**Background**

Drivers with long journeys want a choice of music without handling discs at the wheel. Our dashboard unit can already select discs 1 to 12, but has no room for them. We need a car CD changer that sits in the boot and is worked from the dashboard.

**Goals**

- Play any of 12 standard 120 mm discs (IEC 60908), and 80 mm singles.
- Change from any disc to any other within 10 s, not counting the time to read it.
- All 12 discs come out together, to be loaded at the seat. They come out with the dashboard on or off, and stand at least 10 mm proud of the front.
- Putting them back takes a push of 15 N or less.
- Play lying flat. Some boots only have room for it standing on its rear, front upward; it should play that way too.
- Play without skipping on ordinary roads.
- Keep dust out when closed.

**Constraints**

- 100,000 a year, at a factory cost of 45 euros or less.
- At most 310 mm wide, 190 mm deep and 90 mm high over everything, and 3 kg.
- It hangs between two 3 mm steel brackets, made to suit it, by M4 x 8 screws with washers: at least two on each side.
- Car supply of 11 to 16 V. The control cable ends in an 8-pin mini-DIN plug and arrives at the rear, as does the power cable.
- Works from -10 to 60 °C and survives -30 to 80 °C in a parked car.

The designer's answer:

## What the boot allows

Twelve discs must be stored, and one must spin clear of the rest. Depth and height are tight; width is freer. The main loads are the loaded magazine, estimated at 5.7 N, which must be pushed upward when the changer stands on its rear; the clamp that the lift pulls apart, for which I allow 2.5 N; and 2.5 N to draw a tray.

| Choice | Taken | Weighed against it | Why that loses |
|---|---|---|---|
| Where a disc plays | beside the magazine, drawn 126 mm sideways | behind the magazine | 137 mm of magazine and 126 mm of stroke make 263 mm; the limit is 190 |
| What moves up and down | a light lifter that carries the tray | the playing deck | its springs, dampers and cables would travel 38.5 mm between trays; fixed, they flex 1.6 mm |
| What sets the height | stairs with flats | plain ramps | over the same 52.2 mm run, a 0.5 mm stopping error gives 0.43 mm of height, more than the 0.3 mm between a tray and the next |
| Chassis | folded galvanised sheet | aluminium die casting | trimming and finishing the slots cost money; a press punches them |

## Twelve discs in 42 mm

Each tray is 3.2 mm high at 3.5 mm pitch. A 5 mm pitch would add 18 mm to the 77.8 mm height and break the 90 mm limit. A disc lies only on its blank rim, inside a rim that stands 1.5 mm above its seat. A second seat takes 80 mm discs. Upright, a single can leave it, with 1.4 mm of room over a 0.5 mm rim, so a snap-on ring in the box makes singles 120 mm wide.

A comb spring clicks into each tray, and one sprung bar locks all twelve. A nose on the lifter opens the bar at the tray levels.

## Lifting on stairs

A cam slider runs 52.2 mm and lowers the lifter 44.7 mm. Four pins ride its stairs while upright chassis slots stop them moving sideways, so the lifter stays level. Each tray has a flat at least 1.5 mm long.

The ramps between flats rise 3.5 mm in 2.5 mm, or 54 degrees. A plain pin with friction of 0.2 would need 4 N at the slider for each newton lifted, against 1.4 N without friction. So every pin has two greased bronze rollers, one for the chassis and one for the stair.

The motor drives a worm, two stepped gears and a rack. At stall the rack gets 1.95 N mm x 109.7 x 0.3 efficiency / 3.5 mm = 18 N. I estimate the need at 9 N, still to be tested. The worm's lead angle is atan(1.57 / 18.85) = 4.8 degrees, so it holds the lifter without power if friction stays above about 0.08.

## Pulling out one tray

Notches in the trays' rear edges form an upright channel. A hook on a nylon rack travels in it and draws whichever tray it stands at. The rack rides with the lifter and slides along a brass pinion with 58.4 mm of teeth, so the tray motor stays still. Its stall force is 1.8 x 32 x 0.35 / 3.5 = 5.8 N, against the 2.5 N needed.

## Letting go of the disc

At the bottom the turntable takes the disc, and the tray sinks 2 mm clear. A magnet in a loose clamper pulls toward a steel washer in the hub, 1.2 mm away. A leaf spring keeps the clamper 0.3 mm over the disc on the way down.

The deck floats 1.6 mm on three springs and three oil dampers. At its lowest, the disc is still 0.4 mm above its seat.

## Giving the magazine back

Opening the door fully trips a switch, which must also wake the electronics when the dashboard is off. The slider then runs 3 mm past the top tray's position, and its rack pushes the latch aside.

The ejector moves 20 mm. Its spring, estimated at 11.4 N falling to 8.4 N, must still beat 5.7 N at the end; one that started at 13.4 N would bring the push to 16 or 17 N. A 124 mm spring keeps that fall small: 109 coils of 0.43 mm wire give 0.15 N/mm and close up to 47 mm. In 0.5 mm wire it would take 216 coils, or 108 mm, and only 104 mm is left when the magazine is out. Hooks bent from the 0.43 mm wire would reach 11.4 x 1.385 x 1.13 / 0.0078 = 2290 N/mm², near the 2500 or so at which it breaks, so the spring's narrowed end coils must hold separate hooks of 0.6 mm wire, which the model doesn't show yet. A one-way oil damper brakes the way out with 30 N mm / 8.5 mm = 3.5 N at 20 rpm.

The door travels 126.5 mm and clears the magazine by 2 mm. Felt pads stop it rattling.

## Case, brackets and heat

The chassis carries the loads, so the covers can be thin. At 0.8 mm they weigh about 0.75 kg; at 1.5 mm they would add 0.66 kg and break the 3 kg limit. Clinch nuts stand 2 mm out from the chassis and back up the covers, so bracket screws can't crush them. The covers' bends leave a hole some 3 mm wide in each rear corner, which a self-adhesive seal, die cut flat and folded, closes from within.

From 20 to 80 °C the front panel's 271.3 mm lip outgrows the steel by 271.3 x 60 x 0.000063 = 1.03 mm. It has 0.55 mm at each end; the snap tabs have only about 0.1 mm, so the covers' sides must give a little there; tabs thinned to clear them would keep only 0.1 mm of grip on their 0.6 mm studs. The long acetal guides are fixed at one screw and slotted at the rest.

| Pieces | Material | Process and what it asks |
|---|---|---|
| Covers | DC01 steel, 0.8 mm, painted | progressive die; 45-degree embosses, open rear corners |
| Chassis, top plate, cam slider | galvanised steel, 1 mm | progressive die; drawn collars for threads |
| Lifter, deck plate | galvanised steel, 0.8 mm | the same |
| Panel, door, rails, magazine, trays, turntable, clamper | PC-ABS | moulding; draft, even walls, ridges on welded pieces |
| Window | clear PC | moulding |
| Guides, lock lever and bar, clamper cap, feed nuts, worm gear, feed gear, loading gear | acetal | moulding; feed nuts are tapped |
| Worms, loading rack, feed pinion | PA6 | moulding; unlike plastics run together |
| Lift gear | PA6-GF30 | moulding |
| Lift rack, eject slider | PBT-GF30 | moulding; the slider must not creep under its spring |
| Loading pinion | brass | turned and hobbed |
| Rollers | phosphor bronze | cold formed and tumbled |
| Shoulder screws | 23MnB4 steel | cold headed, thread rolled; four lengths share one head and shank |
| Lead screw | stainless 304 | turned, thread rolled |
| Flat springs; coil springs | stainless 301; spring steel | stamped; coiled |
| Felt pads; spacers and corner seals | felt; EPDM | die cut |
| Main board | FR4, four layers | etched, placed and soldered |

Bought parts are the four suppressed motors, pickup, 3 mm guide rods, oil dampers, magnet, photo-interrupters, switches, clips, standard screws, nuts, standoffs and washers, and the ring for singles, which isn't modelled. The three small motors are 8 V types, which leaves 3 V for regulation at 11 V.

## Order of assembly

1. Fit nuts, board, magazine guides and oil dampers to the chassis.
2. Build the deck and set it on its springs.
3. Build the lifter with its guides, loading rack and clamper; lower it in, then the loading pinion.
4. Fit the top plate with motors, gears and ejector, then the cam slider, loading gear, rollers and pins.
5. Weld the magazine round its comb spring and lock bar, slide in the trays and push it in; fit the latch.
6. Snap on the front panel with its door, stick the seals into the covers' rear corners, then screw on the covers.

## Check against the brief

| Target | Verdict |
|---|---|
| 12 discs of 120 mm | held: met, twelve trays; played: to be tested |
| 80 mm singles | missed when upright: bare, they can leave their seats, and in their ring they fare like any 120 mm disc; flat, to be tested, as is the ring's hold at speed |
| Change within 10 s | to be tested; two lift strokes of 258 motor turns and two tray strokes of 183 take 5.9 s at an assumed 9,000 rpm |
| Out together, dashboard on or off | to be tested; with a flat battery there is no hand release |
| 10 mm proud | to be tested; the travel gives 12 mm |
| Push of 15 N | to be tested; 11.4 N of spring and 2.6 to 3.6 N of friction and latch make 14 to 15 N, which leaves little or no margin, so the latch needs a softer spring |
| Plays flat | to be tested |
| Plays upright | missed: beside a drawn tray's empty slot a disc has 4.1 mm of room over a 1.5 mm rim, so it can lean out and jam the returning tray; the deck also sags through most of its float |
| No skipping | to be tested; there is no shock memory, and a hard bump can make it skip; if ordinary roads do too, the board must get one |
| Dust | to be tested; seals close the covers' rear corners, but seams of up to 0.2 mm, the 2.4 mm reset hole and gaps round the sockets remain; a soft plug and foam must close the last two |
| 310 x 190 x 90 mm | met by the changer alone: 274.2 x 172.5 x 77.8, over screw heads, lugs, feet and embosses, but without the cables' plugs; these have 17.5 mm of depth left, and the buyer has yet to be asked whether the limit counts them |
| 3 kg | met: 2.4 kg |
| M4 screws | met: three a side |
| 11 to 16 V, mini-DIN, cables at the rear | supply to be tested once the board has its circuit and sockets, which are still missing from the model; both plug openings are at the rear |
| Temperatures | to be tested |
| 45 euros, 100,000 a year | neither shown: cost and tool capacity have to be worked out from suppliers' quotes; the folded chassis, moulded gears and shared screw head serve it |

Two more weak spots are mine. Nothing locks the deck during a change, so a bump can lift the hub into the lowest tray's path. Only glue keeps the pickup's rods from sliding lengthways.

## Still to change

The model that follows has none of these changes yet. All must be made before release.

1. Give the magazine ledges that keep each disc in its tray beside an empty slot, and a larger pitch to make room for them, since only 0.3 mm lies between trays. The height has 90 - 77.8 = 12.2 mm to spare, or 1 mm for each tray.
2. Add a spring that carries the deck upright and is let off when flat; work out its force from the deck's weight.
3. Add a lock, worked by the cam slider, that holds the deck down while trays move above it.
4. Add a stop at each end of the pickup's rods.
5. Give the ejector's spring its separate hooks, the latch a softer spring, the reset hole a soft plug, and the board its circuit and sockets, with foam round these.

design.py (build123d, millimetres) builds the pieces and their assembly, and ends with product, the parts list, where each made piece names the folder of its shop programs. Part 1 of 3:

FILE: design.py
"""Car CD changer for 12 discs: case, magazine, cam lift, tray loader and sprung CD deck."""
import math
from functools import cache

from build123d import *


# Case
WIDTH, DEPTH, HEIGHT, FOOT = 274, 166, 75, 2
TOP, MIDDLE = FOOT + HEIGHT, FOOT + HEIGHT / 2
COVER_T, CORNER, PANEL_DEPTH, PANEL_WALL = 0.8, 3, 22, 2.3
SEAM_Z, SEAM_TAB_Z, SEAM_TABS, SEAM_TAB_W = 9, 16.5, (69.5, 126.5), 15
OVAL, OVAL_AT, SPOT_D, SPOTS_AT = (100, 58), (199, 85), 13.5, ((166, 36.5), (166, 133.5))
DIMPLE_D, DIMPLE = 7, 2
SIDE_SCREWS = (41.5, 20.5), (113.5, 58.5)
BRACKET_HOLES = (55.5, 18.5), (139.5, 18.5), (96, 58.5)  # for M4 x 8 screws through a washer and a 3 mm bracket
OPENING_X, OPENING_Z = (6, 137), (16, 64)
BAND_Z, BEVEL_Z, RESET_AT, LUGS_Z, SPACERS_X = 11.5, 5.5, (69.5, 8), (36, 51), (127, 147)
DOOR_Y, DOOR_T, DOOR_LAP, GRIP_X = PANEL_WALL + 0.05, 2, 2.5, (8, 10.5)
DOOR_END, DOOR_TRAVEL = OPENING_X[1] + 1.2, OPENING_X[1] - GRIP_X[1]
WINDOW, WINDOW_AT, WINDOW_LAP, PANE_T = (85, 10), (65, 33), 2, 2.4
RAIL_Y, RAIL_LENGTH, TRACK_W, RAIL_KEYS = 4.9, 262, 1.6, (-120, -40, 40, 120)
BOTTOM_SCREWS, WELL, WELLS_AT = ((145, 34), (16, 150), (256, 150)), (100, 104), ((59, 87), (215, 87))
SNAP_AT, SNAP_D, SNAP_HOLE = (28, MIDDLE), 4, 4.3
LIP_PLAY = 0.45  # room at each end for the panel to grow between the covers
FELT_T, FELT_SEAT, PADS_AT = 1.5, 0.75, ((72, OPENING_Z[0] - 0.5), (72, OPENING_Z[1] + 0.5))

# Chassis
SHEET_T, THIN_T, BEND_R, DRAFT = 1, 0.8, 0.8, 1
FLOOR_Z, WALL_X, FRONT_Y, REAR_Y = FOOT + COVER_T + DIMPLE, COVER_T + DIMPLE, 10, 161.5  # outer faces
FLOOR_TOP, PLATE_Z, PLATE_TOP = FLOOR_Z + SHEET_T, 64.5, 65.5
PLATE_SCREW_Z, PLATE_LEFT_Y, PLATE_FRONT_X, PLATE_REAR_X = 59.5, (62, 140), 138, 85
BOARD_Z, BOARD_T, BOARD_HOLES = FLOOR_Z + 4, 1.6, ((19, 17), (90, 17), (118, 134), (32, 147), (74, 93))
BOARD_OUTLINE = (14, 4), (123, 4), (123, 140), (75, 140), (75, 164.7), (14, 164.7)
BUS_SOCKET_X, POWER_SOCKET_X = 24, 44  # 8-pin mini-DIN and Micro-Fit 3.0
PLUGS_AT = {"pickup": (117, 80), "deck": (118.5, 112), "door": (118.5, 14), "top": (64, 160.3)}
GUIDE_Y, GUIDE_HALF, GUIDE_SCREW, LEDGE = 76, 58, (2.3, 46), 1.6
NUT_D, NUT_BODY, HOT_PLAY = 5.4, 7.9, 0.4  # M4 self-clinching nut for 1 mm sheet; room a side for plastic that grows between steel
GROWTH, DIRECTOR = 1.2, 0.3  # way of a plastic guide's screw in its slot; height of a weld's ridge

# Magazine and trays
DISC_D, SMALL_DISC_D, DISC_HOLE, DISC_T = 120, 80, 15, 1.2  # compact discs, IEC 60908
TRAYS, PITCH, TRAY_X, TRAY_Y, TRAY_T, TRAY_H = 12, 3.5, 61, 63, 1.4, 3.2
LAND_Z, LAND_R, SMALL_SEAT_Z, TAB_Y, TAB_ROOT = 1.7, 58.8, 0.9, (-54, -42), 55  # a disc lies on its blank rim only
HOME, TRAY_1_Z, STROKE, DROP, DISC_FREE = (69.5, 80), 19.5, 126, 6.2, 2
SHELL_T, WALL_T, SHELL_LEFT, SHELL_RIGHT, SHELL_FRONT, SHELL_BACK, SHELL_KEYS = 1.7, 1.7, -62.9, 57.5, -72, 65, (-48, 30)
HOOK_X, HOOK_W, HOOK_H, HOOK_PLAY, HOOK_LEAD, DETENT_X, DETENT, DETENT_ANGLE = 53.5, 4, 3, 0.4, 0.7, -15, 1.3, 35
COMB_X, COMB_Y, COMB_W, COMB_T, FINGER_W, COMB_SCREWS, RAILS_X = 12, -65.7, 7, 0.4, 1.5, (8, 34), ((-61, -22), (17.5, 39))
BAR_AT, BAR_PIN, BAR_Y, BAR_TOOTH, BAR_FIN, FIN_Y, FIN_RAMP, BAR_SPRING = (41, -66.4), 2.4, (-1, 0.6), 14.9, (17.2, 20.6), -0.8, (4.8, 5.2), 9
SEAMS_X = (-60, -54), (5, 24), (36, 48)  # welds of the walls to top and base, clear of keys, stop, latch and ejector
STACK = TRAYS * PITCH
TOP_TRAY_Z = TRAY_1_Z + STACK - PITCH
LIFT = STACK - PITCH + DROP
SPINDLE, GUIDE_H = (HOME[0] + STROKE, HOME[1]), TRAY_1_Z - SHELL_T - FLOOR_TOP

# Lift and tray drives
MODULE, BACKLASH, PINION, WORM_WHEEL, LIFT_WHEEL, FEED_TEETH, WORM_R = 0.5, 0.1, 14, 32, 48, 16, 3
LOAD_MODULE, LOAD_TEETH, LOAD_SHIFT = 0.7, 10, 0.3  # deep teeth, which stay in mesh through the lifter's play; the shift keeps their roots whole
TOOTH, PINION_R, LOAD_R = math.pi * MODULE, MODULE * PINION / 2, LOAD_MODULE * LOAD_TEETH / 2
AXLE_D, AXLE_HOLE, JOURNAL_HOLE, SHOULDERS = 3, 3.2, 3.1, {"guide": 1.9, "pivot": 2.8, "pin": 3.7, "axle": 7.9}
SHANK, RELIEF, HEAD_D, HEAD_H, SLOT_W, SLOT_DEPTH = 1.8, (1.5, 0.4), 6, 1.3, 0.8, 0.6
MOTOR_Z, MOTOR_SCREW, WORM_REACH, SHAFT_D, KNURL_FIT = 70.5, 4.5, 10, 1.5, 0.08
LIFT_GEAR_AT, LOADING_AT = (108, 70), (137, 155.5)
WORM_GEAR_AT = LIFT_GEAR_AT[0], LIFT_GEAR_AT[1] - MODULE * (PINION + LIFT_WHEEL) / 2
MOTORS_AT = [(x - WORM_REACH, y - MODULE * WORM_WHEEL / 2 - WORM_R) for x, y in (WORM_GEAR_AT, LOADING_AT)]
RACK_Y, RACK_W, RACK_TIP, RACK_SCREWS_X = LIFT_GEAR_AT[1] + PINION_R, 9.3, 51.6, (157, 167)
RACK_POST_AT = LIFT_GEAR_AT[0], RACK_Y + RACK_W + AXLE_HOLE / 2
BRIDGE_Z, BRIDGE_X, LEG_GAP, ROLLER_D, ROLLER_W, TRACK = 72, (152, 218.5), 0.6, 4.8, 1.7, 5  # rollers, pins, worms and gears run in grease
STEP_RUN, STEP_FLAT, DWELL, EJECT_RUN, OVERRUN = 4, 1.5, 0.4, 3.5, 0.5  # the lift halts an overrun short of either end stop
LIFT_RUN = (TRAYS - 1) * STEP_RUN + STEP_FLAT + DROP + OVERRUN
FRONT_PINS, REAR_PINS, PIN_H, FRONT_GUIDES, REAR_GUIDES, GUIDE_Z = (190, 210), (150, 210), -1, (203,), (161, 203), 64
LIFTER_H, FLANGE_H, LIFTER_X, ROOF_X, JOGGLE_Y, TAIL_X, LEDGE_T, TAB_GAP = 6.9, 4.6, (-62.5, 68), -44.5, 65.3, -110, 2, 0.8
FRONT_BOSSES, REAR_BOSSES, LANE = ((55, -65.8), (-38, -65.8)), ((-95, 75.5), (-20, 75.5), (55, 75.5)), TRAY_Y + HOT_PLAY  # the last boss of each guide is the fixed one
FRONT_FLARE, REAR_FLARE = (1.9, 10), (0.9, 5)  # width and length; the ejector cocks the latched magazine toward the front
LOAD_RACK_Y, LOAD_RACK_H, LOAD_RACK_LEAD, RUNNER_Y = LOADING_AT[1] - LOAD_R - LOAD_SHIFT * LOAD_MODULE - HOME[1], FLANGE_H - 0.3, 3.2, 69.3
NOSE_X, NOSE_Z, NOSE_W = -67.1, (3.7, 6.1), 1.9
CLAMPER_H, CLAMPER_R, CLAMPER_HOLE, PIP_H, CAP_ROOM, CAP_BOSS, CAP_SCREW = 3.2, 20.2, 36, 5.9, 4.3, 5.2, 26
CLAMPER_LEAF_T, CLAMPER_LEAF_W, CLAMPER_LEAF_ANGLE = 0.15, 6, 11
MAGNET_D, MAGNET_H, MAGNET_Z = 8, 3, 2.2  # it is smaller than the yoke, so that its field closes through it
CLAMPER_HANG, WORM_GEAR_STEP, LIFT_GEAR_STEP, WORM_LENGTH, WORM_BORE = LIFTER_H + THIN_T - CLAMPER_H, 3.4, 3, 8, SHAFT_D - KNURL_FIT
GEARS_H, HUB_H, GATE_R, WASHER_D, WASHER_T = 6.4, SHOULDERS["axle"] - 0.3, 4.8, 7, 0.5  # the lift gear runs on an ISO 7089 M3 washer
SENSOR_R, SENSOR_EAR, LIFT_SENSOR_AT = 5.5, 12, (126, 79)
LEVER_AT, LEVER_PUSH, LEVER_SPRING, LEVER_TOOTH, LOCK_SPRING = (49, 100), -21.5, 18, 36, 20
EJECT_X, EJECT_HALF, EJECT_SCREWS_Y, EJECT_TRAVEL, EJECT_ARM, OVERPUSH = 77, 5.2, (95, 115), 20, -8.5, 1
EJECT_SPRING, EJECT_SPRING_Z, EJECT_HOOK, BRAKE_D, BRAKE_TEETH, BRAKE_SCREW, BRAKE_PEG = 124, 67.2, -3.3, 15, 34, -11.5, 8
BRAKE_AT, PUSHER_X = (EJECT_X + EJECT_HALF + MODULE * BRAKE_TEETH / 2, 122), EJECT_X + EJECT_ARM
STOP_X, NOTCH, CATCH_Z = (29, 44), 1.5, 61.8  # the stop and the latch reach down to CATCH_Z
SPRING_Z, DOOR_SWITCH_AT, SWITCH_HOLE, PLUNGER_Z, SWITCH_STROKE = 70.5, (DOOR_END + DOOR_TRAVEL + 1, 28), (1, 7), 6.2, 2.5
TOP_CLIPS, FLOOR_CLIPS = ((80, 156, -90), (93, 100, 180), (90.5, 60, 180)), ((148, 106, -90), (178, 38, -90), (145, 19, -90), (245, 19, -90))

# Deck, about the spindle with x along the pickup's path
DECK_ANGLE, DECK_Z, DECK_FLOAT, FEED_Z, SCREW_Y, SCREW_END, FEED_LEAD, FEED_TILT = 40, 10.8, 1.6, -3.8, -18, 69, 0.5, 4
FEED_MOTOR_Y, FEED_MOTOR_Z, _ = Vector(SCREW_Y, FEED_Z) - Vector(MODULE * FEED_TEETH, 0).rotate(Axis.Z, -FEED_TILT)
LENS_AT, LENS_RANGE, LENS_GAP, SPINDLE_SCREW, REST_SWITCH_AT = 25, (23, 58), 1.5, 8, (24.5, -24.5)
ROD_Y, ROD_Z, ROD_D, ROD_X, ROD_TAB_X, FLAT_CLIP_AT = 10.5, -4, 3, (12, 72), 14.5, (8, 21.3)
DAMPERS_AT, DAMPER_D, DAMPER_EAR, DAMPER_FLANGE, DAMPER_CUP = ((-28, 0), (26, 34), (38, -40)), 10, 9.5, 1, 1.4
DECK_EDGE, TABLE_R, SCREW_D, NUT_HALF, NUT_LENGTH, NUT_SPRING, LUG_X = 47, 15, 3, 2.8, 5, 3, (3, 5)
GEAR_X, THREAD_X, SCREW_TIPS, LEAF_T, LEAF_SCREW = (-5.6, -1.6), 16, (-6.4, SCREW_END + 2), 0.15, (-15, SCREW_Y)
WELL_X, WELL_Y, WIRE_Z = -17, -38, -2.7  # edges of the floor's opening, which felt pads overhang where the deck's wires cross them
SEAT_Z = TRAY_1_Z - DROP + LAND_Z + DISC_FREE
CUT = Mode.SUBTRACT


def level(z, up=1):
    """The plane at height z; it looks up, or down with y reversed."""
    return Plane((0, 0, z), (1, 0, 0), (0, 0, up))


def face_on(y):
    """The upright plane at depth y, drawn in x and z; it looks to the front."""
    return Plane.XZ.offset(-y)


def side_on(x):
    """The upright plane at x, drawn in y and z; it looks to the right."""
    return Plane.YZ.offset(x)


def rect(u, v, radius=0):
    with Locations((sum(u) / 2, sum(v) / 2)):
        size = abs(u[1] - u[0]), abs(v[1] - v[0])
        RectangleRounded(*size, radius) if radius else Rectangle(*size)


def pad(plane, u, v, height, radius=0, taper=0, mode=Mode.ADD):
    """A rectangle extruded from the plane; a negative height goes behind it."""
    with BuildSketch(plane) as sketch:
        rect(u, v, radius)
    extrude(sketch.sketch, abs(height), plane.z_dir * height, taper=taper, mode=mode)


def prism(plane, corners, height, radius=0, mode=Mode.ADD):
    with BuildSketch(plane) as sketch:
        Polygon(*corners, align=None)
        if radius:
            fillet(sketch.vertices(), radius)
    extrude(sketch.sketch, abs(height), plane.z_dir * height, mode=mode)


def posts(plane, points, d, height, taper=0, mode=Mode.ADD):
    with BuildSketch(plane) as sketch:
        with Locations(*points):
            Circle(d / 2)
    extrude(sketch.sketch, abs(height), plane.z_dir * height, taper=taper, mode=mode)


def holes(plane, points, d, depth):
    posts(plane, points, d, depth, mode=CUT)


def slot(plane, path, width, depth):
    with BuildSketch(plane) as sketch:
        for a, b in zip(path, path[1:]):
            SlotCenterPoint((Vector(a) + Vector(b)) / 2, b, width)
    extrude(sketch.sketch, abs(depth), plane.z_dir * depth, mode=CUT)


def turned(profile, mode=Mode.ADD):
    """A half section (radius, z) revolved about z."""
    with BuildSketch(Plane.XZ) as sketch:
        Polygon(*profile, align=None)
    revolve(sketch.sketch, Axis.Z, mode=mode)


def strip(plane, path, t, radius, width):
    """A bent strip that lies to the right of its path."""
    with BuildSketch(plane) as sketch:
        with BuildLine() as line:
            FilletPolyline(*path, radius=radius)
        make_face(line.wire().offset_2d(t, side=Side.RIGHT).edges())
    extrude(sketch.sketch, abs(width), plane.z_dir * width)


def bend(a, b, z, t, way, r=BEND_R):
    """A quarter bend up (1) or down (-1) at the edge a-b of a level sheet that lies left of it, underside at z."""
    a, b, thick = Vector(*a, z), Vector(*b, z), Vector(0, 0, t)
    edge = Face(Wire.make_polygon([a, b, b + thick, a + thick]))
    revolve(edge, Axis(a + (0, 0, t + r if way > 0 else -r), (a - b) * way), 90)


def tab(a, b, z, t, end_z, lanced=False):
    """A square tab bent from the edge a-b to the height end_z; a lanced one leaves its window in the sheet."""
    way, run = math.copysign(1, end_z - z), Vector(b) - Vector(a)
    frame = Plane((*a, z), run, (0, 0, 1))
    root_z = z + t + BEND_R if way > 0 else z - BEND_R
    if lanced:
        pad(frame, (-1.5, run.length + 1.5), (-abs(end_z - root_z) - 3.5, 0), t, mode=CUT)
    for u in ((-1.5, 0), (run.length, run.length + 1.5)):
        pad(frame, u, (-1, 1), t, mode=CUT)
    bend(a, b, z, t, way)
    pad(frame.offset(root_z - z), (0, run.length), (-BEND_R - t, -BEND_R), end_z - root_z)


def collars(plane, points, d, t, way=1):
    """Drawn and tapped collars, as high as the hole's metal gives (four threads), toward the plane's normal or against it."""
    height = {2: 0.7, 2.5: 0.8}[d]
    posts(plane, points, d + t, way * height)
    holes(plane.offset(way * height), points, d, -way * (height + t))


def emboss(plane, at, top, height, t, radius=None):
    """An emboss with walls at 45 degrees that rises from the sheet's face; top is the size of its flat."""
    way, rise = math.copysign(1, height), abs(height)
    length, width = (s + 2 * rise for s in top)
    for sunk, mode in ((0, Mode.ADD), (t, CUT)):
        with BuildSketch(plane.offset(-way * sunk)) as base:
            with Locations(at):
                if radius:
                    RectangleRounded(length, width, radius + rise)
                elif length == width:
                    Circle(length / 2)
                else:
                    SlotOverall(max(length, width), min(length, width), rotation=90 * (width > length))
        extrude(base.sketch, rise, plane.z_dir * way, taper=45, mode=mode)


def director(plane, a, b):
    """A ridge of 90 degrees from a to b, which starts an ultrasonic weld and melts into the other piece."""
    start, run = plane.from_local_coords(a), plane.from_local_coords(b) - plane.from_local_coords(a)
    prism(Plane(start, plane.z_dir, run), [(0, -DIRECTOR), (DIRECTOR, 0), (0, DIRECTOR)], run.length)


def gear(teeth, z, width, m=MODULE, shift=0):
    """Involute teeth of 20 degrees, the first on +x."""
    pitch_r, pressure = m * teeth / 2, math.radians(20)
    base_r, root_r, tip_r = pitch_r * math.cos(pressure), pitch_r + (shift - 1.25) * m, pitch_r + (shift + 1) * m
    thickness = (math.pi / 2 + 2 * shift * math.tan(pressure)) * m - BACKLASH

    def flank(r, k, side):
        roll = math.acos(min(base_r / r, 1))
        half = thickness / (2 * pitch_r) + math.tan(pressure) - pressure - math.tan(roll) + roll
        angle = 2 * math.pi * k / teeth + side * half
        return r * math.cos(angle), r * math.sin(angle), z

    edges = []
    for k in range(teeth):
        for side in (-1, 1):
            edges.append(Edge.make_three_point_arc(*[flank(r, k, side) for r in (max(root_r, base_r), pitch_r, tip_r)]))
            if base_r > root_r:
                edges.append(Edge.make_line(flank(root_r, k, side), flank(base_r, k, side)))
        edges += [Edge.make_line(flank(tip_r, k, -1), flank(tip_r, k, 1)), Edge.make_line(flank(root_r, k, 1), flank(root_r, k + 1, -1))]
    extrude(Face(Wire(edges)), width, (0, 0, 1))


def rack_edge(x, first, last, y, way, m=MODULE):
    """Corners of the rack teeth first to last; tooth 0 stands at x on the pitch line y, and points along way."""
    half, slope = (math.pi * m / 2 - BACKLASH) / 2, math.tan(math.radians(20))
    shape = ((-1, -1.25), (-1, 1), (1, 1), (1, -1.25))
    return [(x + k * math.pi * m + side * (half - h * m * slope), y + way * h * m) for k in range(first, last + 1) for side, h in shape]


def on_deck(point, origin=(0, 0)):
    """A point of the deck, turned to lie as it does in the case."""
    return tuple(Vector(point).rotate(Axis.Z, DECK_ANGLE) + origin)[:2]


GUIDE_PLACES = Pos(HOME[0] + SHELL_LEFT - HOT_PLAY, GUIDE_Y, FLOOR_TOP), Pos(HOME[0] + TRAY_X + HOT_PLAY, GUIDE_Y, FLOOR_TOP) * Rot(0, 0, 180)
GUIDE_SCREWS = [tuple((place * Pos(GUIDE_SCREW[0], s * GUIDE_SCREW[1])).position)[:2] for place in GUIDE_PLACES for s in (-1, 1)]
DOOR_SWITCH_SCREW = DOOR_SWITCH_AT[0] - SWITCH_HOLE[0], DOOR_SWITCH_AT[1] - SWITCH_HOLE[1]
REST_SWITCH_SCREW = REST_SWITCH_AT[0] + SWITCH_HOLE[0], REST_SWITCH_AT[1] - SWITCH_HOLE[1]
DAMPER_PLACES = [Pos(*on_deck(p, SPINDLE), FLOOR_Z) * Rot(0, 0, DECK_ANGLE + math.degrees(math.atan2(p[1], p[0]))) for p in DAMPERS_AT]
SENSOR_SCREWS = (LIFT_SENSOR_AT[0], LIFT_SENSOR_AT[1] + SENSOR_EAR), (LOADING_AT[0] - SENSOR_R - SENSOR_EAR, LOADING_AT[1])
PIN_Z, PUSH_Y, SLIDE_Z = TOP_TRAY_Z + PIN_H, HOME[1] + SHELL_BACK - NOTCH, PLATE_TOP + 0.05

# ---------------------------------------------------------------- case
def make_top_cover():
    t, r, front, back, eave = COVER_T, CORNER - COVER_T, PANEL_DEPTH + 0.2, DEPTH - CORNER, TOP - CORNER
    with BuildPart() as cover:
        pad(level(TOP - t), (CORNER, WIDTH - CORNER), (front, back), t)
        emboss(level(TOP), OVAL_AT, OVAL, t, t)
        for at in SPOTS_AT:
            emboss(level(TOP), at, (SPOT_D, SPOT_D), t, t)
        bend((CORNER, back - 0.6), (CORNER, front), TOP - t, t, -1, r)  # open rear corners
        bend((WIDTH - CORNER, front), (WIDTH - CORNER, back - 0.6), TOP - t, t, -1, r)
        bend((WIDTH - CORNER - 0.6, back), (CORNER + 0.6, back), TOP - t, t, -1, r)
        for x, way in ((0, 1), (WIDTH, -1)):
            side = side_on(x)
            prism(side, [(front, SEAM_Z + 0.2), (DEPTH, SEAM_Z + 0.2), (DEPTH, eave - 2), (back + 1, eave), (front, eave)], way * t)
            for y in SEAM_TABS:
                pad(side, (y - SEAM_TAB_W / 2 - 0.2, y + SEAM_TAB_W / 2 + 0.2), (0, SEAM_TAB_Z + 0.2), way * t, 0.7, mode=CUT)
            for at in SIDE_SCREWS:
                emboss(side.offset(way * t), at, (DIMPLE_D, DIMPLE_D), way * DIMPLE, t)
            holes(side, SIDE_SCREWS, 2.9, way * WALL_X)
            holes(side, BRACKET_HOLES, 4.5, way * t)
        edge = t + 0.1
        prism(face_on(DEPTH), [(edge, SEAM_Z + 0.2), (WIDTH - edge, SEAM_Z + 0.2), (WIDTH - edge, eave - 2), (WIDTH - CORNER, eave), (CORNER, eave), (edge, eave - 2)], t)
        for x, half, z in ((BUS_SOCKET_X, 7.5, 24.5), (POWER_SOCKET_X, 6, 19)):  # plug openings
            pad(face_on(DEPTH), (x - half, x + half), (0, z), t, 1.5, mode=CUT)
    return cover.part

def make_bottom_cover():
    t, r, front, back, eave = COVER_T, CORNER - COVER_T, PANEL_DEPTH + 0.2, DEPTH - CORNER, FOOT + CORNER
    with BuildPart() as cover:
        pad(level(FOOT), (CORNER, WIDTH - CORNER), (front, back), t)
        for at in WELLS_AT:  # feet; the right one gives the deck room
            emboss(level(FOOT), at, WELL, -FOOT, t, 8)
        for at in BOTTOM_SCREWS:
            emboss(level(FOOT + t), at, (DIMPLE_D, DIMPLE_D), DIMPLE, t)
        holes(level(FOOT), BOTTOM_SCREWS, 2.9, WALL_X)
        bend((CORNER, back - 0.6), (CORNER, front), FOOT, t, 1, r)
        bend((WIDTH - CORNER, front), (WIDTH - CORNER, back - 0.6), FOOT, t, 1, r)
        bend((WIDTH - CORNER - 0.6, back), (CORNER + 0.6, back), FOOT, t, 1, r)
        for x, way in ((0, 1), (WIDTH, -1)):
            prism(side_on(x), [(front, eave), (back + 1, eave), (DEPTH, eave + 2), (DEPTH, SEAM_Z), (front, SEAM_Z)], way * t)
            for y in SEAM_TABS:
                pad(side_on(x), (y - SEAM_TAB_W / 2, y + SEAM_TAB_W / 2), (eave + 1, SEAM_TAB_Z), way * t, 0.5)
        edge = t + 0.1
        prism(face_on(DEPTH), [(CORNER, eave), (WIDTH - CORNER, eave), (WIDTH - edge, eave + 2), (WIDTH - edge, SEAM_Z), (edge, SEAM_Z), (edge, eave + 2)], t)
    return cover.part


def make_front_panel():
    rim, inside, w, lip = face_on(PANEL_DEPTH), face_on(PANEL_WALL), PANEL_WALL, COVER_T + 0.1
    with BuildPart() as panel:
        pad(rim, (0, WIDTH), (FOOT, TOP), PANEL_DEPTH, CORNER, DRAFT)
        fillet(panel.faces().sort_by(Axis.Y)[0].edges(), 1.5)
        prism(side_on(0), [(0, BAND_Z), (0, FOOT), (2, FOOT), (0.5, BEVEL_Z), (0.5, BAND_Z)], WIDTH, mode=CUT)  # stepped and bevelled band
        pad(rim, (lip + LIP_PLAY, WIDTH - lip - LIP_PLAY), (FOOT + lip, TOP - lip), -3, CORNER - lip - LIP_PLAY)  # lip under the covers
        pad(rim.offset(-3), (w - 0.05, WIDTH - w + 0.05), (FOOT + w - 0.05, TOP - w + 0.05), PANEL_DEPTH + 3 - w, 1, DRAFT, CUT)
        for x, way in ((0, 1), (WIDTH, -1)):  # snap tabs
            pad(face_on(PANEL_DEPTH - 3), (x + way * lip, x + way * (WALL_X + 0.02)), (MIDDLE - 7, MIDDLE + 7), -15, taper=DRAFT / 2)
            pad(inside, (x + way * lip, x + way * (WALL_X + 0.17)), (MIDDLE - 7.15, MIDDLE + 7.15), w + 3 - PANEL_DEPTH, taper=DRAFT / 2)
            holes(side_on(x), [SNAP_AT], SNAP_HOLE, way * (WALL_X + 1))
            tip = PANEL_DEPTH + 12
            prism(level(MIDDLE - 8), [(x + way * 1.9, tip), (x + way * 3, tip), (x + way * 3, tip - 3)], 16, mode=CUT)  # lead-in
        pad(inside, (OPENING_X[0] - 1.4, OPENING_X[0]), OPENING_Z, w - RAIL_Y)  # door stop
        for z, way in zip(OPENING_Z, (-1, 1)):  # door tracks
            track = z + way * (DOOR_LAP + 0.2), z + way * (DOOR_LAP + TRACK_W)
            pad(inside, ((WIDTH - RAIL_LENGTH) / 2, (WIDTH + RAIL_LENGTH) / 2), track, w - RAIL_Y)
            for x in RAIL_KEYS:
                pad(face_on(RAIL_Y), (WIDTH / 2 + x - 3, WIDTH / 2 + x + 3), track, -1.5, taper=DRAFT)
        pad(inside, OPENING_X, OPENING_Z, w, 2, -DRAFT * 8, CUT)
        holes(inside, [RESET_AT], 2.4, w)
        pad(face_on(0), (1.9, 5.3), (25, 55), 1, 0.8, DRAFT * 5)
        for z in LUGS_Z:
            with BuildSketch(face_on(-1)) as root:
                rect((2.1, 5.1), (z - 3.5, z + 3.5), 0.5)
            with BuildSketch(face_on(-6.5)) as tip:
                rect((2.8, 4.4), (z - 1, z + 1), 0.5)
            loft()
    return panel.part


def make_door():
    z = OPENING_Z[0] - DOOR_LAP, OPENING_Z[1] + DOOR_LAP
    with BuildPart() as door:
        pad(face_on(0), (OPENING_X[0], DOOR_END), z, -DOOR_T, 1)
        pad(face_on(0), GRIP_X, (20, 56), DOOR_Y + 1, 0.8, DRAFT * 2)
        for lap, y in ((0.1, 0), (WINDOW_LAP + 0.1, PANE_T / 2)):
            pad(face_on(y), *[(c - s / 2 - lap, c + s / 2 + lap) for c, s in zip(WINDOW_AT, WINDOW)], -DOOR_T, 1 + lap, mode=CUT)
        for x, height in PADS_AT:  # seats of the felt
            pad(face_on(DOOR_T), (x - 10.2, x + 10.2), (height - 2.2, height + 2.2), FELT_SEAT, mode=CUT)
    return door.part


def make_window():
    with BuildPart() as pane:
        for lap, y in ((0, 0.1), (WINDOW_LAP, PANE_T / 2)):
            pad(face_on(y), *[(-s / 2 - lap, s / 2 + lap) for s in WINDOW], y - PANE_T, 1 + lap)
        x, z = (s / 2 for s in WINDOW)
        for s in (-1, 1):  # on the hidden flange
            director(face_on(PANE_T / 2), (-x, s * (z + WINDOW_LAP / 2)), (x, s * (z + WINDOW_LAP / 2)))
            director(face_on(PANE_T / 2), (s * (x + WINDOW_LAP / 2), -z), (s * (x + WINDOW_LAP / 2), z))
    return pane.part


def make_door_rail():
    with BuildPart() as rail:
        pad(face_on(0), (-RAIL_LENGTH / 2, RAIL_LENGTH / 2), (-DOOR_LAP - TRACK_W, -0.2), -1.5)
        for x in RAIL_KEYS:
            pad(face_on(0), (x - 3.1, x + 3.1), (-DOOR_LAP - 2, -DOOR_LAP - 0.1), -1.5, mode=CUT)
        z = -DOOR_LAP - TRACK_W / 2 - 0.1
        for a, b in zip(RAIL_KEYS, RAIL_KEYS[1:]):
            director(face_on(0), (a + 4, z), (b - 4, z))
    return rail.part


def make_felt_pad():
    with BuildPart() as felt:
        pad(Plane.XY, (-10, 10), (-2, 2), FELT_T, 0.5)
    return felt.part


def make_spacer():
    with BuildPart() as spacer:
        pad(Plane.XY, (-7, 7), (-4, 4), FOOT, 2)
    return spacer.part


def make_corner_seal():
    """Die cut flat and folded into a cover's rear corner, which the bends leave open; z = 0 lies on the cover's sheet."""
    size, reach, t = 10, 6, 1.5
    with BuildPart() as seal:
        pad(Plane.XY, (0, size + 3), (0, size + 3), reach)
        fillet(seal.faces().sort_by(Axis.Z)[0].edges(), CORNER - COVER_T)
        pad(Plane.XY, (0, size), (0, size), reach, mode=Mode.INTERSECT)
        pad(level(t), (t, size + 1), (t, size + 1), reach, mode=CUT)
    return seal.part


# ---------------------------------------------------------------- chassis
def make_chassis():
    t, turn = SHEET_T, SHEET_T + BEND_R
    left, right, front, rear, foot, low = WALL_X + turn, WIDTH - WALL_X - turn, FRONT_Y + turn, REAR_Y - turn, FLOOR_Z + turn, PLATE_Z - BEND_R
    well = (WELL_X, -14), (-9, -24), (-9, WELL_Y), (26, WELL_Y), (30, -28.5), (65, -28.5), (74, -23), (74, 17), (65, 26.5), (14, 26.5), (4, 17), (WELL_X, 13)
    with BuildPart() as chassis:
        pad(level(FLOOR_Z), (left, right), (front, rear), t)
        prism(level(FLOOR_Z), [on_deck(p, SPINDLE) for p in well], t, 2, CUT)
        holes(level(FLOOR_Z), BOARD_HOLES, 4.2, t)
        holes(level(FLOOR_Z), [(x, y) for x, y in GUIDE_SCREWS if y < GUIDE_Y], 2.4, t)
        for x, y in GUIDE_SCREWS:
            if y > GUIDE_Y:  # each guide is fixed at the front and grows in a slot at the rear
                slot(level(FLOOR_Z), [(x, y - GROWTH), (x, y + GROWTH)], 2.4, t)
        holes(level(FLOOR_Z), [LOADING_AT], JOURNAL_HOLE, t)
        collars(level(FLOOR_TOP), BOTTOM_SCREWS, 2.5, t)
        holes(level(FLOOR_Z), [on_deck(p, SPINDLE) for p in DAMPERS_AT], DAMPER_D + 0.2, t)
        collars(level(FLOOR_TOP), [tuple((place * Pos(DAMPER_EAR, 0)).position)[:2] for place in DAMPER_PLACES], 2, t)
        bend((left, rear - 2), (left, front + 2), FLOOR_Z, t, 1)
        bend((right, front + 2), (right, rear - 2), FLOOR_Z, t, 1)
        for x, way in ((WALL_X, 1), (WIDTH - WALL_X, -1)):
            pad(side_on(x), (front + 2, rear - 2), (foot, PLATE_TOP), way * t)
            collars(side_on(x + way * t), SIDE_SCREWS, 2.5, t, way)
            holes(side_on(x), BRACKET_HOLES, NUT_D, way * t)
            posts(side_on(x), [SNAP_AT], SNAP_D, -way * 0.6)
            holes(side_on(x + way * t), [SNAP_AT], SNAP_D, -way * 0.6)
        holes(side_on(WALL_X), [(y, PLATE_SCREW_Z) for y in PLATE_LEFT_Y], 2.4, t)
        bend((PLATE_FRONT_X - 5, front), (right - 2, front), FLOOR_Z, t, 1)
        bend((right - 2, rear), (PLATE_REAR_X - 5, rear), FLOOR_Z, t, 1)
        for y, way, x, pins, guides in ((FRONT_Y, -1, PLATE_FRONT_X, FRONT_PINS, FRONT_GUIDES), (REAR_Y, 1, PLATE_REAR_X, REAR_PINS, REAR_GUIDES)):
            prism(face_on(y), [(x - 5, foot), (right - 2, foot), (right - 2, GUIDE_Z + 5), (157, GUIDE_Z + 5), (152, low), (x - 5, low)], way * t)
            collars(face_on(y - way * t), [(x, PLATE_SCREW_Z - 1), *[(guide, GUIDE_Z) for guide in guides]], 2, t, way)
            for pin in pins:
                slot(face_on(y), [(pin, PIN_Z - LIFT - 0.3), (pin, PIN_Z + 0.3)], TRACK, way * t)
        collars(face_on(FRONT_Y + t), [DOOR_SWITCH_SCREW], 2, t, -1)
    return chassis.part


def make_top_plate():
    t, z, turn = SHEET_T, PLATE_Z, SHEET_T + BEND_R
    left, front, rear, end_z = WALL_X + t + turn, FRONT_Y + BEND_R, REAR_Y - BEND_R, PLATE_SCREW_Z - 4.5
    tooth_x, tooth_y = LEVER_AT[0], LEVER_AT[1] + LEVER_TOOTH
    with BuildPart() as plate:
        pad(level(z), (left, PLATE_FRONT_X + 9), (front, rear), t, 1)
        for x in (13, 116):  # ribs over the magazine
            emboss(level(z), (x, 72), (3, 100), -0.9, t)
        for y in PLATE_LEFT_Y:
            tab((left, y + 7), (left, y - 7), z, t, end_z)
        collars(side_on(WALL_X + 2 * t), [(y, PLATE_SCREW_Z) for y in PLATE_LEFT_Y], 2, t)
        tab((PLATE_FRONT_X - 4, front), (PLATE_FRONT_X + 4, front), z, t, end_z)
        tab((PLATE_REAR_X + 5, rear), (PLATE_REAR_X - 5, rear), z, t, end_z)
        holes(face_on(FRONT_Y), [(PLATE_FRONT_X, PLATE_SCREW_Z - 1)], 2.4, t)
        holes(face_on(REAR_Y), [(PLATE_REAR_X, PLATE_SCREW_Z - 1)], 2.4, -t)
        for x, y in MOTORS_AT:
            tab((x + turn, y + 7), (x + turn, y - 7), z, t, MOTOR_Z + 4.5, lanced=True)
            holes(side_on(x), [(y, MOTOR_Z)], 4.2, t)
            holes(side_on(x), [(y + s * MOTOR_SCREW, MOTOR_Z) for s in (-1, 1)], 1.8, t)
        stop_y = PUSH_Y + OVERPUSH - BEND_R
        tab((STOP_X[1], stop_y), (STOP_X[0], stop_y), z, t, CATCH_Z, lanced=True)
        x, y = LEVER_AT[0] - 1.5 - LOCK_SPRING + BEND_R, LEVER_AT[1] + LEVER_SPRING  # spring anchors
        tab((x, y + 3), (x, y - 3), z, t, SPRING_Z + 3, lanced=True)
        holes(side_on(x), [(y, SPRING_Z)], 1.6, -turn)
        y = PUSH_Y + EJECT_HOOK - EJECT_SPRING - turn
        tab((PUSHER_X + 0.9, y), (PUSHER_X - 0.9, y), z, t, EJECT_SPRING_Z + 3, lanced=True)
        pad(level(z), (tooth_x - 1.5, tooth_x + 6.5), (tooth_y - 3, tooth_y + 3), t, 0.5, mode=CUT)
        pad(level(z), (PUSHER_X - 4.3, PUSHER_X + 4.3), (PUSH_Y - EJECT_TRAVEL - 0.5, PUSH_Y + 4), t, 0.5, mode=CUT)
        holes(level(z), [LOADING_AT], JOURNAL_HOLE, t)
        holes(level(z), [(BRAKE_AT[0], BRAKE_AT[1] + BRAKE_PEG)], 2.1, t)
        pegs = [(LIFT_SENSOR_AT[0] + s * 4.05, LIFT_SENSOR_AT[1] + 1) for s in (-1, 1)]  # half-sheared; they locate the height sensor's beam
        posts(level(z + t), pegs, 3, 0.6)
        holes(level(z), pegs, 3, 0.6)
        collars(level(z), [(BRAKE_AT[0], BRAKE_AT[1] + BRAKE_SCREW)], 2, t, -1)
        holes(level(z), [(SPINDLE[0] + REAR_BOSSES[0][0], SPINDLE[1] + REAR_BOSSES[0][1])], 6.6, t)
        collars(level(z), [WORM_GEAR_AT, LIFT_GEAR_AT, RACK_POST_AT, LEVER_AT, *SENSOR_SCREWS, *[(EJECT_X, y) for y in EJECT_SCREWS_Y]], 2, t, -1)
    return plate.part


def make_magazine_guide():
    under, screws = level(GUIDE_H - LEDGE), [(GUIDE_SCREW[0], s * GUIDE_SCREW[1]) for s in (-1, 1)]
    with BuildPart() as guide:
        pad(under, (-1.4, 5.4), (-GUIDE_HALF, GUIDE_HALF), LEDGE)
        prism(level(GUIDE_H), [(-1.4, -GUIDE_HALF), (-0.8, -GUIDE_HALF), (0, 5 - GUIDE_HALF), (0, GUIDE_HALF - 5), (-0.8, GUIDE_HALF), (-1.4, GUIDE_HALF)], 1.2)
        for s in (-1, 1):  # ramps up from the sill
            prism(side_on(0), [(s * GUIDE_HALF, GUIDE_H - 0.6), (s * GUIDE_HALF, GUIDE_H), (s * (GUIDE_HALF - 5), GUIDE_H)], 6, mode=CUT)
        y = BRACKET_HOLES[0][0] - GUIDE_Y
        pad(under, (-1.4, 0), (y - 3, y + 3), 3, mode=CUT)  # room for a bracket screw's tip
        pad(under, (1.5, 3.1), (-GUIDE_HALF + 2, GUIDE_HALF - 2), -3)
        posts(under, screws, 5.4, LEDGE - GUIDE_H, DRAFT)
        posts(Plane.XY, screws, 1.75, GUIDE_H - LEDGE, DRAFT * 0.6, CUT)
    return guide.part


def make_main_board():
    with BuildPart() as board:
        prism(Plane.XY, BOARD_OUTLINE, BOARD_T, 1)
        holes(Plane.XY, BOARD_HOLES, 2.7, BOARD_T)
        holes(Plane.XY, [(POWER_SOCKET_X, DEPTH - 5.7)], 3, BOARD_T)  # peg of the Micro-Fit 3.0 power socket
    return board.part


def shoulder_screw(length):
    """Slotted M2 screw with a plain shoulder; z = 0 is the shoulder's seat."""
    with BuildPart() as screw:
        r, head, top = AXLE_D / 2, HEAD_D / 2, length + HEAD_H
        turned([(0, -SHANK), (1, -SHANK), (1, -RELIEF[1]), (RELIEF[0] / 2, -RELIEF[1]), (RELIEF[0] / 2, 0), (r, 0), (r, length), (head, length), (head, top - 0.3), (head - 0.3, top), (0, top)])
        pad(level(top), (-head, head), (-SLOT_W / 2, SLOT_W / 2), -SLOT_DEPTH, mode=CUT)
    return screw.part


def make_guide_screw():
    return shoulder_screw(SHOULDERS["guide"])


def make_pivot_screw():
    return shoulder_screw(SHOULDERS["pivot"])


def make_lifter_pin():
    return shoulder_screw(SHOULDERS["pin"])


def make_axle_screw():
    return shoulder_screw(SHOULDERS["axle"])


def coil(outer, wire, length):
    with BuildPart() as spring:
        posts(Plane.XY, [(0, 0)], outer, length)
        holes(Plane.XY, [(0, 0)], outer - 2 * wire, length)
    return spring.part


def ring(outer, bore, height):
    return coil(outer, (outer - bore) / 2, height)


def make_roller():
    return ring(ROLLER_D, AXLE_HOLE, ROLLER_W)

COILS = {"lock": (4, 0.35, LOCK_SPRING), "eject": (3.2, 0.43, EJECT_SPRING), "nut": (4.2, 0.25, NUT_SPRING),  # outside, wire, fitted length
         "deck": (11, 0.4, DECK_Z - FLOOR_TOP), "bar": (3, 0.25, BAR_AT[1] + BAR_Y[0] - SHELL_FRONT - WALL_T)}


def make_lock_spring():
    return coil(*COILS["lock"])


def make_eject_spring():
    return coil(*COILS["eject"])


def make_deck_spring():
    return coil(*COILS["deck"])


def make_nut_spring():
    return coil(*COILS["nut"])


def make_bar_spring():
    return coil(*COILS["bar"])

# ---------------------------------------------------------------- magazine, about the discs' axis
def make_tray():
    r, small, rib, top = DISC_D / 2 + 0.5, SMALL_DISC_D / 2 + 0.5, TRAY_Y - 2.2, level(TRAY_T)
    with BuildPart() as tray:
        turned([(r, TRAY_T), (r + 2.2, TRAY_T), (r + 2.2, TRAY_H), (r + 0.9, TRAY_H), (r, TRAY_H - 0.7)])  # rim round the disc, upright below its flare
        for s in (-1, 1):
            pad(top, (-22, 22), (s * 50, s * 70), TRAY_H, mode=CUT)
            pad(top, (s * 50, s * 70), (-22, 22), TRAY_H, mode=CUT)
            for x in ((-58, -20), (20, 58)):
                pad(top, x, (s * (rib - 1.3), s * rib), TRAY_H - TRAY_T)
        turned([(LAND_R - 0.3, TRAY_T), (r, TRAY_T), (r, LAND_Z), (LAND_R, LAND_Z)])
        pad(top, (HOOK_X - 3.8, HOOK_X + 3.8), (TRAY_Y - 6, rib), TRAY_H - TRAY_T)
        pad(top, (TRAY_X - 1.2, TRAY_X), TAB_Y, 1.1)  # bead on the pull tab
        pad(Plane.XY, (-TRAY_X, TRAY_X), (-TRAY_Y, TRAY_Y), TRAY_T, 2.5)
        for s in (-1, 1):  # lead-in under each end
            prism(face_on(TRAY_Y), [(s * TRAY_X, 0), (s * TRAY_X, 0.4), (s * (TRAY_X - 2.5), 0)], 2 * TRAY_Y, mode=CUT)
        prism(Plane.XY, [(TAB_ROOT + 0.2, -TRAY_Y), (TRAY_X, -TRAY_Y), (TRAY_X, TAB_Y[0]), (TAB_ROOT - 1.2, TAB_Y[0])], TRAY_H, mode=CUT)  # undercut corner for the lock bar
        prism(Plane.XY, [(TAB_ROOT, TAB_Y[1]), (TRAY_X, TAB_Y[1]), (TRAY_X, TAB_Y[1] + 17), (TAB_ROOT, TAB_Y[1] + 8)], TRAY_H, mode=CUT)  # finger room
        half = HOOK_W / 2 + HOOK_PLAY
        notch = (half + 1, TRAY_Y), (half, TRAY_Y - 1), (half, TRAY_Y - 4.7)  # flared for the hook
        prism(Plane.XY, [(HOOK_X + u, y) for u, y in notch] + [(HOOK_X - u, y) for u, y in notch[::-1]], TRAY_H, mode=CUT)
        mouth = 0.85 + DETENT / math.tan(math.radians(DETENT_ANGLE))
        prism(Plane.XY, [(DETENT_X + u, v - TRAY_Y) for u, v in ((-mouth, 0), (mouth, 0), (0.85, DETENT), (-0.85, DETENT))], TRAY_T, mode=CUT)
        holes(level(SMALL_SEAT_Z), [(0, 0)], 2 * small, TRAY_H)  # seat of an 80 mm disc
        holes(Plane.XY, [(0, 0)], 2 * small - 5, TRAY_H)  # room for turntable, lens and rest switch
        pad(Plane.XY.rotated((0, 0, DECK_ANGLE)), (0, LENS_RANGE[1] + 7.5), (-8.5, 8.5), TRAY_H, 2, mode=CUT)
        pad(Plane.XY, (0, small + 4), (-12, 9), TRAY_H, 1, mode=CUT)
        pad(Plane.XY, (0, TRAY_X), (-8, 8), 0.5, mode=CUT)  # the lowest tray passes over the hub
    return tray.part


def magazine_plate(z, way, right):
    """Top or base with its half of the closed side."""
    outer, sides = z - way * SHELL_T, ((SHELL_FRONT, 1), (SHELL_BACK, -1))
    with BuildPart() as plate:
        pad(level(z), (SHELL_LEFT, right), (SHELL_FRONT, SHELL_BACK), -way * SHELL_T)
        pad(level(z), (SHELL_LEFT, -TRAY_X - 0.05), (SHELL_FRONT, SHELL_BACK), way * STACK / 2, taper=DRAFT * 0.6)
        prism(face_on(SHELL_BACK - WALL_T), [(right, z), (right, z - way * 0.5), (right - 3, z)], SHELL_BACK - SHELL_FRONT - 2 * WALL_T, mode=CUT)  # the trays' lead-in
        prism(face_on(SHELL_BACK), [(SHELL_LEFT, outer), (SHELL_LEFT + 1, outer), (SHELL_LEFT, outer + way)], SHELL_BACK - SHELL_FRONT, mode=CUT)
        for y, inward in sides:  # chamfers for the way in and out of the changer
            prism(side_on(SHELL_LEFT), [(y, outer), (y, outer + way * 0.8), (y + inward * 1.4, outer)], right - SHELL_LEFT, mode=CUT)
            with BuildSketch(level(outer)) as corner:
                Polygon((SHELL_LEFT, y), (SHELL_LEFT + 0.6, y), (SHELL_LEFT, y + inward * 2), align=None)
            extrude(corner.sketch, STACK, (0, 0, way), taper=-DRAFT * 0.6, mode=CUT)
            for x in SHELL_KEYS:
                pad(level(z), (x - 5.1, x + 5.1), (y, y + inward * WALL_T), -way * SHELL_T, mode=CUT)
            seam = way * (y + inward * WALL_T / 2)
            for a, b in SEAMS_X:
                director(level(z, way), (a, seam), (b, seam))
        holes(level(z), [BAR_AT], BAR_PIN + 0.2, -way * SHELL_T)
    return plate.part


def make_magazine_base():
    with BuildPart() as base:
        add(magazine_plate(0, 1, TRAY_X))
        x = HOOK_X - HOOK_W + 0.5  # ways for the hook, with a lead-in for the guide, and for the lifter's nose
        prism(Plane.XY, [(x, SHELL_BACK), (x, TRAY_Y - 5.5), (TRAY_X - 2.5, TRAY_Y - 5.5), (TRAY_X, TRAY_Y - 10.5), (TRAY_X, SHELL_BACK)], -SHELL_T, mode=CUT)
        prism(Plane.XY, [(SHELL_RIGHT, SHELL_FRONT), (TRAY_X, SHELL_FRONT), (TRAY_X, 3 - TRAY_Y), (SHELL_RIGHT, -TRAY_Y)], -SHELL_T, mode=CUT)
    return base.part


def make_magazine_top():
    x, y = LEVER_AT[0] - HOME[0], LEVER_AT[1] + LEVER_TOOTH + 2 - HOME[1]
    with BuildPart() as top:
        add(magazine_plate(STACK, -1, SHELL_RIGHT))
        catch = (-2.5, SHELL_BACK - y), (0.5, 1.5), (0.5, 0), (-2, 0), (-2, -6), (7, -6), (7, SHELL_BACK - y)  # ramp, barb and pocket
        prism(level(STACK), [(x + u, y + v) for u, v in catch], SHELL_T, mode=CUT)
        for a, b in (STOP_X, (PUSHER_X - 4, PUSHER_X + 4)):  # seats of the stop and the ejector
            pad(level(STACK), (a - HOME[0] - 1, b - HOME[0] + 1), (SHELL_BACK - NOTCH, SHELL_BACK), SHELL_T, mode=CUT)
    return top.part


def magazine_wall(y, inner, right, end):
    """A wall from its outer face y to its inner one, with keys for top and base and a ledge, up to end, under each upper tray."""
    way = math.copysign(1, inner - y)
    pad(face_on(y), (-TRAY_X, right), (0, STACK), y - inner)
    for x in SHELL_KEYS:
        pad(face_on(y), (x - 5, x + 5), (0.8 - SHELL_T, STACK + SHELL_T - 0.8), y - inner)
    reach = abs(inner) - TRAY_Y + 1.7
    rise = (reach - 1.7) * math.tan(math.radians(DRAFT * 0.6))
    for k in range(1, TRAYS):
        pad(face_on(inner), (-TRAY_X, end), (k * PITCH - 1.45 - rise, k * PITCH + rise), -way * reach, taper=DRAFT * 0.6)
        prism(face_on(inner + way * reach), [(end, k * PITCH - 0.45), (end, k * PITCH + 0.3), (end - 5, k * PITCH + 0.3)], way * 2, mode=CUT)  # lead-in


def make_magazine_back():
    with BuildPart() as back:
        magazine_wall(SHELL_BACK, SHELL_BACK - WALL_T, HOOK_X - HOOK_W, HOOK_X - HOOK_W)
        pad(face_on(SHELL_BACK), (STOP_X[0] - 1 - HOME[0], PUSHER_X + 5 - HOME[0]), (STACK - 1, STACK), WALL_T, mode=CUT)  # passes under stop, latch and ejector
    return back.part


def make_magazine_front():
    inner, rail, screws = SHELL_FRONT + WALL_T, -TRAY_Y - 0.3, [(COMB_X, z) for z in COMB_SCREWS]
    with BuildPart() as front:
        for a, b in RAILS_X:  # unbroken rails for the trays' edges, ramped where a tray comes back
            pad(face_on(inner), (a, b), (0.5, STACK - 0.5), inner - rail, taper=DRAFT * 0.6)
            prism(Plane.XY, [(b, rail), (b - 4, rail), (b, rail - 0.8)], STACK, mode=CUT)
        magazine_wall(SHELL_FRONT, inner, SHELL_RIGHT, RAILS_X[1][1])
        for a, b in RAILS_X:  # finger wells, which core the rails
            pad(face_on(SHELL_FRONT), (a + 1.7, b - 1.7), (2.2, STACK - 2.2), SHELL_FRONT - rail + 2, 1, DRAFT, CUT)
        posts(face_on(inner), [(BAR_AT[0] + BAR_SPRING, STACK / 2)], 2.3, -1.2)
        pad(face_on(inner), (COMB_X - 2.6, COMB_X + 2.6), (0.5, STACK - 0.5), inner - COMB_Y, taper=DRAFT * 0.6)
        pad(face_on(COMB_Y), (COMB_X - 4, COMB_X + 4), (-1, STACK + 1), -6, taper=-DRAFT, mode=CUT)  # seat of the spring
        for a, b in ((1.8, COMB_SCREWS[0] - 2.4), (COMB_SCREWS[0] + 2.4, COMB_SCREWS[1] - 2.4), (COMB_SCREWS[1] + 2.4, STACK - 1.8)):
            pad(face_on(COMB_Y), (COMB_X - 1.3, COMB_X + 1.3), (a, b), COMB_Y - inner, taper=DRAFT, mode=CUT)
        holes(face_on(COMB_Y), screws, 1.7, COMB_Y - inner)
    return front.part


def make_tray_spring():
    """A comb of twelve fingers; each nose clicks into its tray's notch."""
    r, lean = 6 * COMB_T, math.radians(DETENT_ANGLE)
    nose_y = DETENT - TRAY_Y - COMB_T + (r - COMB_T) * (1 / math.cos(lean) - 1)
    knee_x = DETENT_X + (nose_y - COMB_Y) / math.tan(lean)
    with BuildPart() as comb:
        path = (COMB_X + COMB_W / 2, COMB_Y), (knee_x, COMB_Y), (DETENT_X, nose_y), (DETENT_X - 2.8, nose_y - 2.8 * math.tan(lean))
        strip(level(0.25), path, COMB_T, r - COMB_T, STACK - 0.5)
        for k in range(TRAYS):
            pad(level(k * PITCH + 0.25 + FINGER_W), (-TRAY_X, COMB_X - COMB_W / 2), (COMB_Y - 1, DETENT + 1 - TRAY_Y), PITCH - FINGER_W, mode=CUT)
        holes(face_on(COMB_Y), [(COMB_X, z) for z in COMB_SCREWS], 2.4, -COMB_T)
    return comb.part


def make_lock_bar():
    """Drawn open, about its pivot. Its tooth stands before all twelve trays until a finger or the lifter's nose presses the fin."""
    z, (front, back), (kick, knee) = (0.2, STACK - 0.2), BAR_Y, FIN_RAMP
    fin = (FIN_Y, STACK + SHELL_T), (FIN_Y, knee), (FIN_Y - kick, z[0]), (FIN_Y - kick - 1.3, z[0] + 0.9), (FIN_Y - 1.6, knee + 0.5), (FIN_Y - 1.6, STACK + SHELL_T)
    with BuildPart() as bar:
        prism(side_on(BAR_FIN[0] - 1), fin, BAR_FIN[1] - BAR_FIN[0] + 2)
        pad(face_on(FIN_Y), BAR_FIN, (-1, STACK + 3), kick + 2, taper=DRAFT * 0.6, mode=Mode.INTERSECT)
        pad(face_on(front), (BAR_FIN[0] - 1.4, BAR_FIN[0] + 0.1), (knee + 0.5, z[1]), front - FIN_Y + 1.6)
        pad(face_on(back), (0, BAR_FIN[0]), z, back - front)
        pad(face_on(back), (BAR_TOOTH, BAR_TOOTH + 1.6), z, -1)
        posts(level(0.2 - SHELL_T), [(0, 0)], BAR_PIN, STACK + 2 * SHELL_T - 0.4)
        posts(face_on(front), [(BAR_SPRING, STACK / 2)], 2.3, 0.9)
    return bar.part


def make_lock_lever():
    with BuildPart() as lever:
        pad(Plane.XY, (-5.5, 2.5), (LEVER_PUSH - 3, LEVER_TOOTH + 3), 2.6, 2)
        posts(Plane.XY, [(0, 0)], 10, 2.6)
        holes(Plane.XY, [(0, 0)], AXLE_HOLE, 2.6)
        posts(level(2.6), [(0, LEVER_PUSH)], 3.6, 3.6, DRAFT)
        posts(level(2.6), [(0, LEVER_SPRING)], 3, 7, DRAFT)
        pad(Plane.XY, (-1.5, 1.5), (LEVER_TOOTH - 2, LEVER_TOOTH + 2), CATCH_Z - SLIDE_Z, 0.5, DRAFT * 0.6)
    return lever.part


def make_eject_slider():
    """The spring pulls in line with the pusher; the teeth turn the rotary damper, which brakes on the way out only."""
    first, last = (y - PUSH_Y for y in EJECT_SCREWS_Y)
    teeth = [(x, y) for y, x in rack_edge(BRAKE_AT[1] - PUSH_Y + TOOTH / 2, -3, 13, EJECT_HALF, 1)]
    root, rib, arm = teeth[0][0], HEAD_D / 2 + 0.2, (EJECT_ARM - 4, EJECT_ARM + 4)
    with BuildPart() as slider:
        prism(Plane.XY, [(-EJECT_HALF, first - 6), (root, first - 6), (root, 4.5), (arm[0], 4.5), (arm[0], 0), (-EJECT_HALF, 0)], 2.6)
        slot(Plane.XY, [(0, first - OVERPUSH - 0.5), (0, last + EJECT_TRAVEL - 0.1)], AXLE_HOLE, 2.6)
        for x in ((-EJECT_HALF, -rib), (rib, root)):  # ribs, so that the spring can't bow the pusher up off the magazine
            pad(level(2.6), x, (last - 10, 4.5), 3.6, taper=DRAFT)
        pad(level(2.6), (arm[0], root), (2.7, 4.5), 3.6, taper=DRAFT)
        prism(Plane.XY, [*teeth, (root - 0.5, teeth[-1][1]), (root - 0.5, teeth[0][1])], 6.2)
        pad(Plane.XY, arm, (0, 2), CATCH_Z - 0.3 - SLIDE_Z, taper=DRAFT * 0.6)
        pad(Plane.XY, arm, (EJECT_HOOK, 0), 1.2)
        posts(level(1.2), [(EJECT_ARM, EJECT_HOOK + 1.1)], 2.2, 4, DRAFT)
    return slider.part
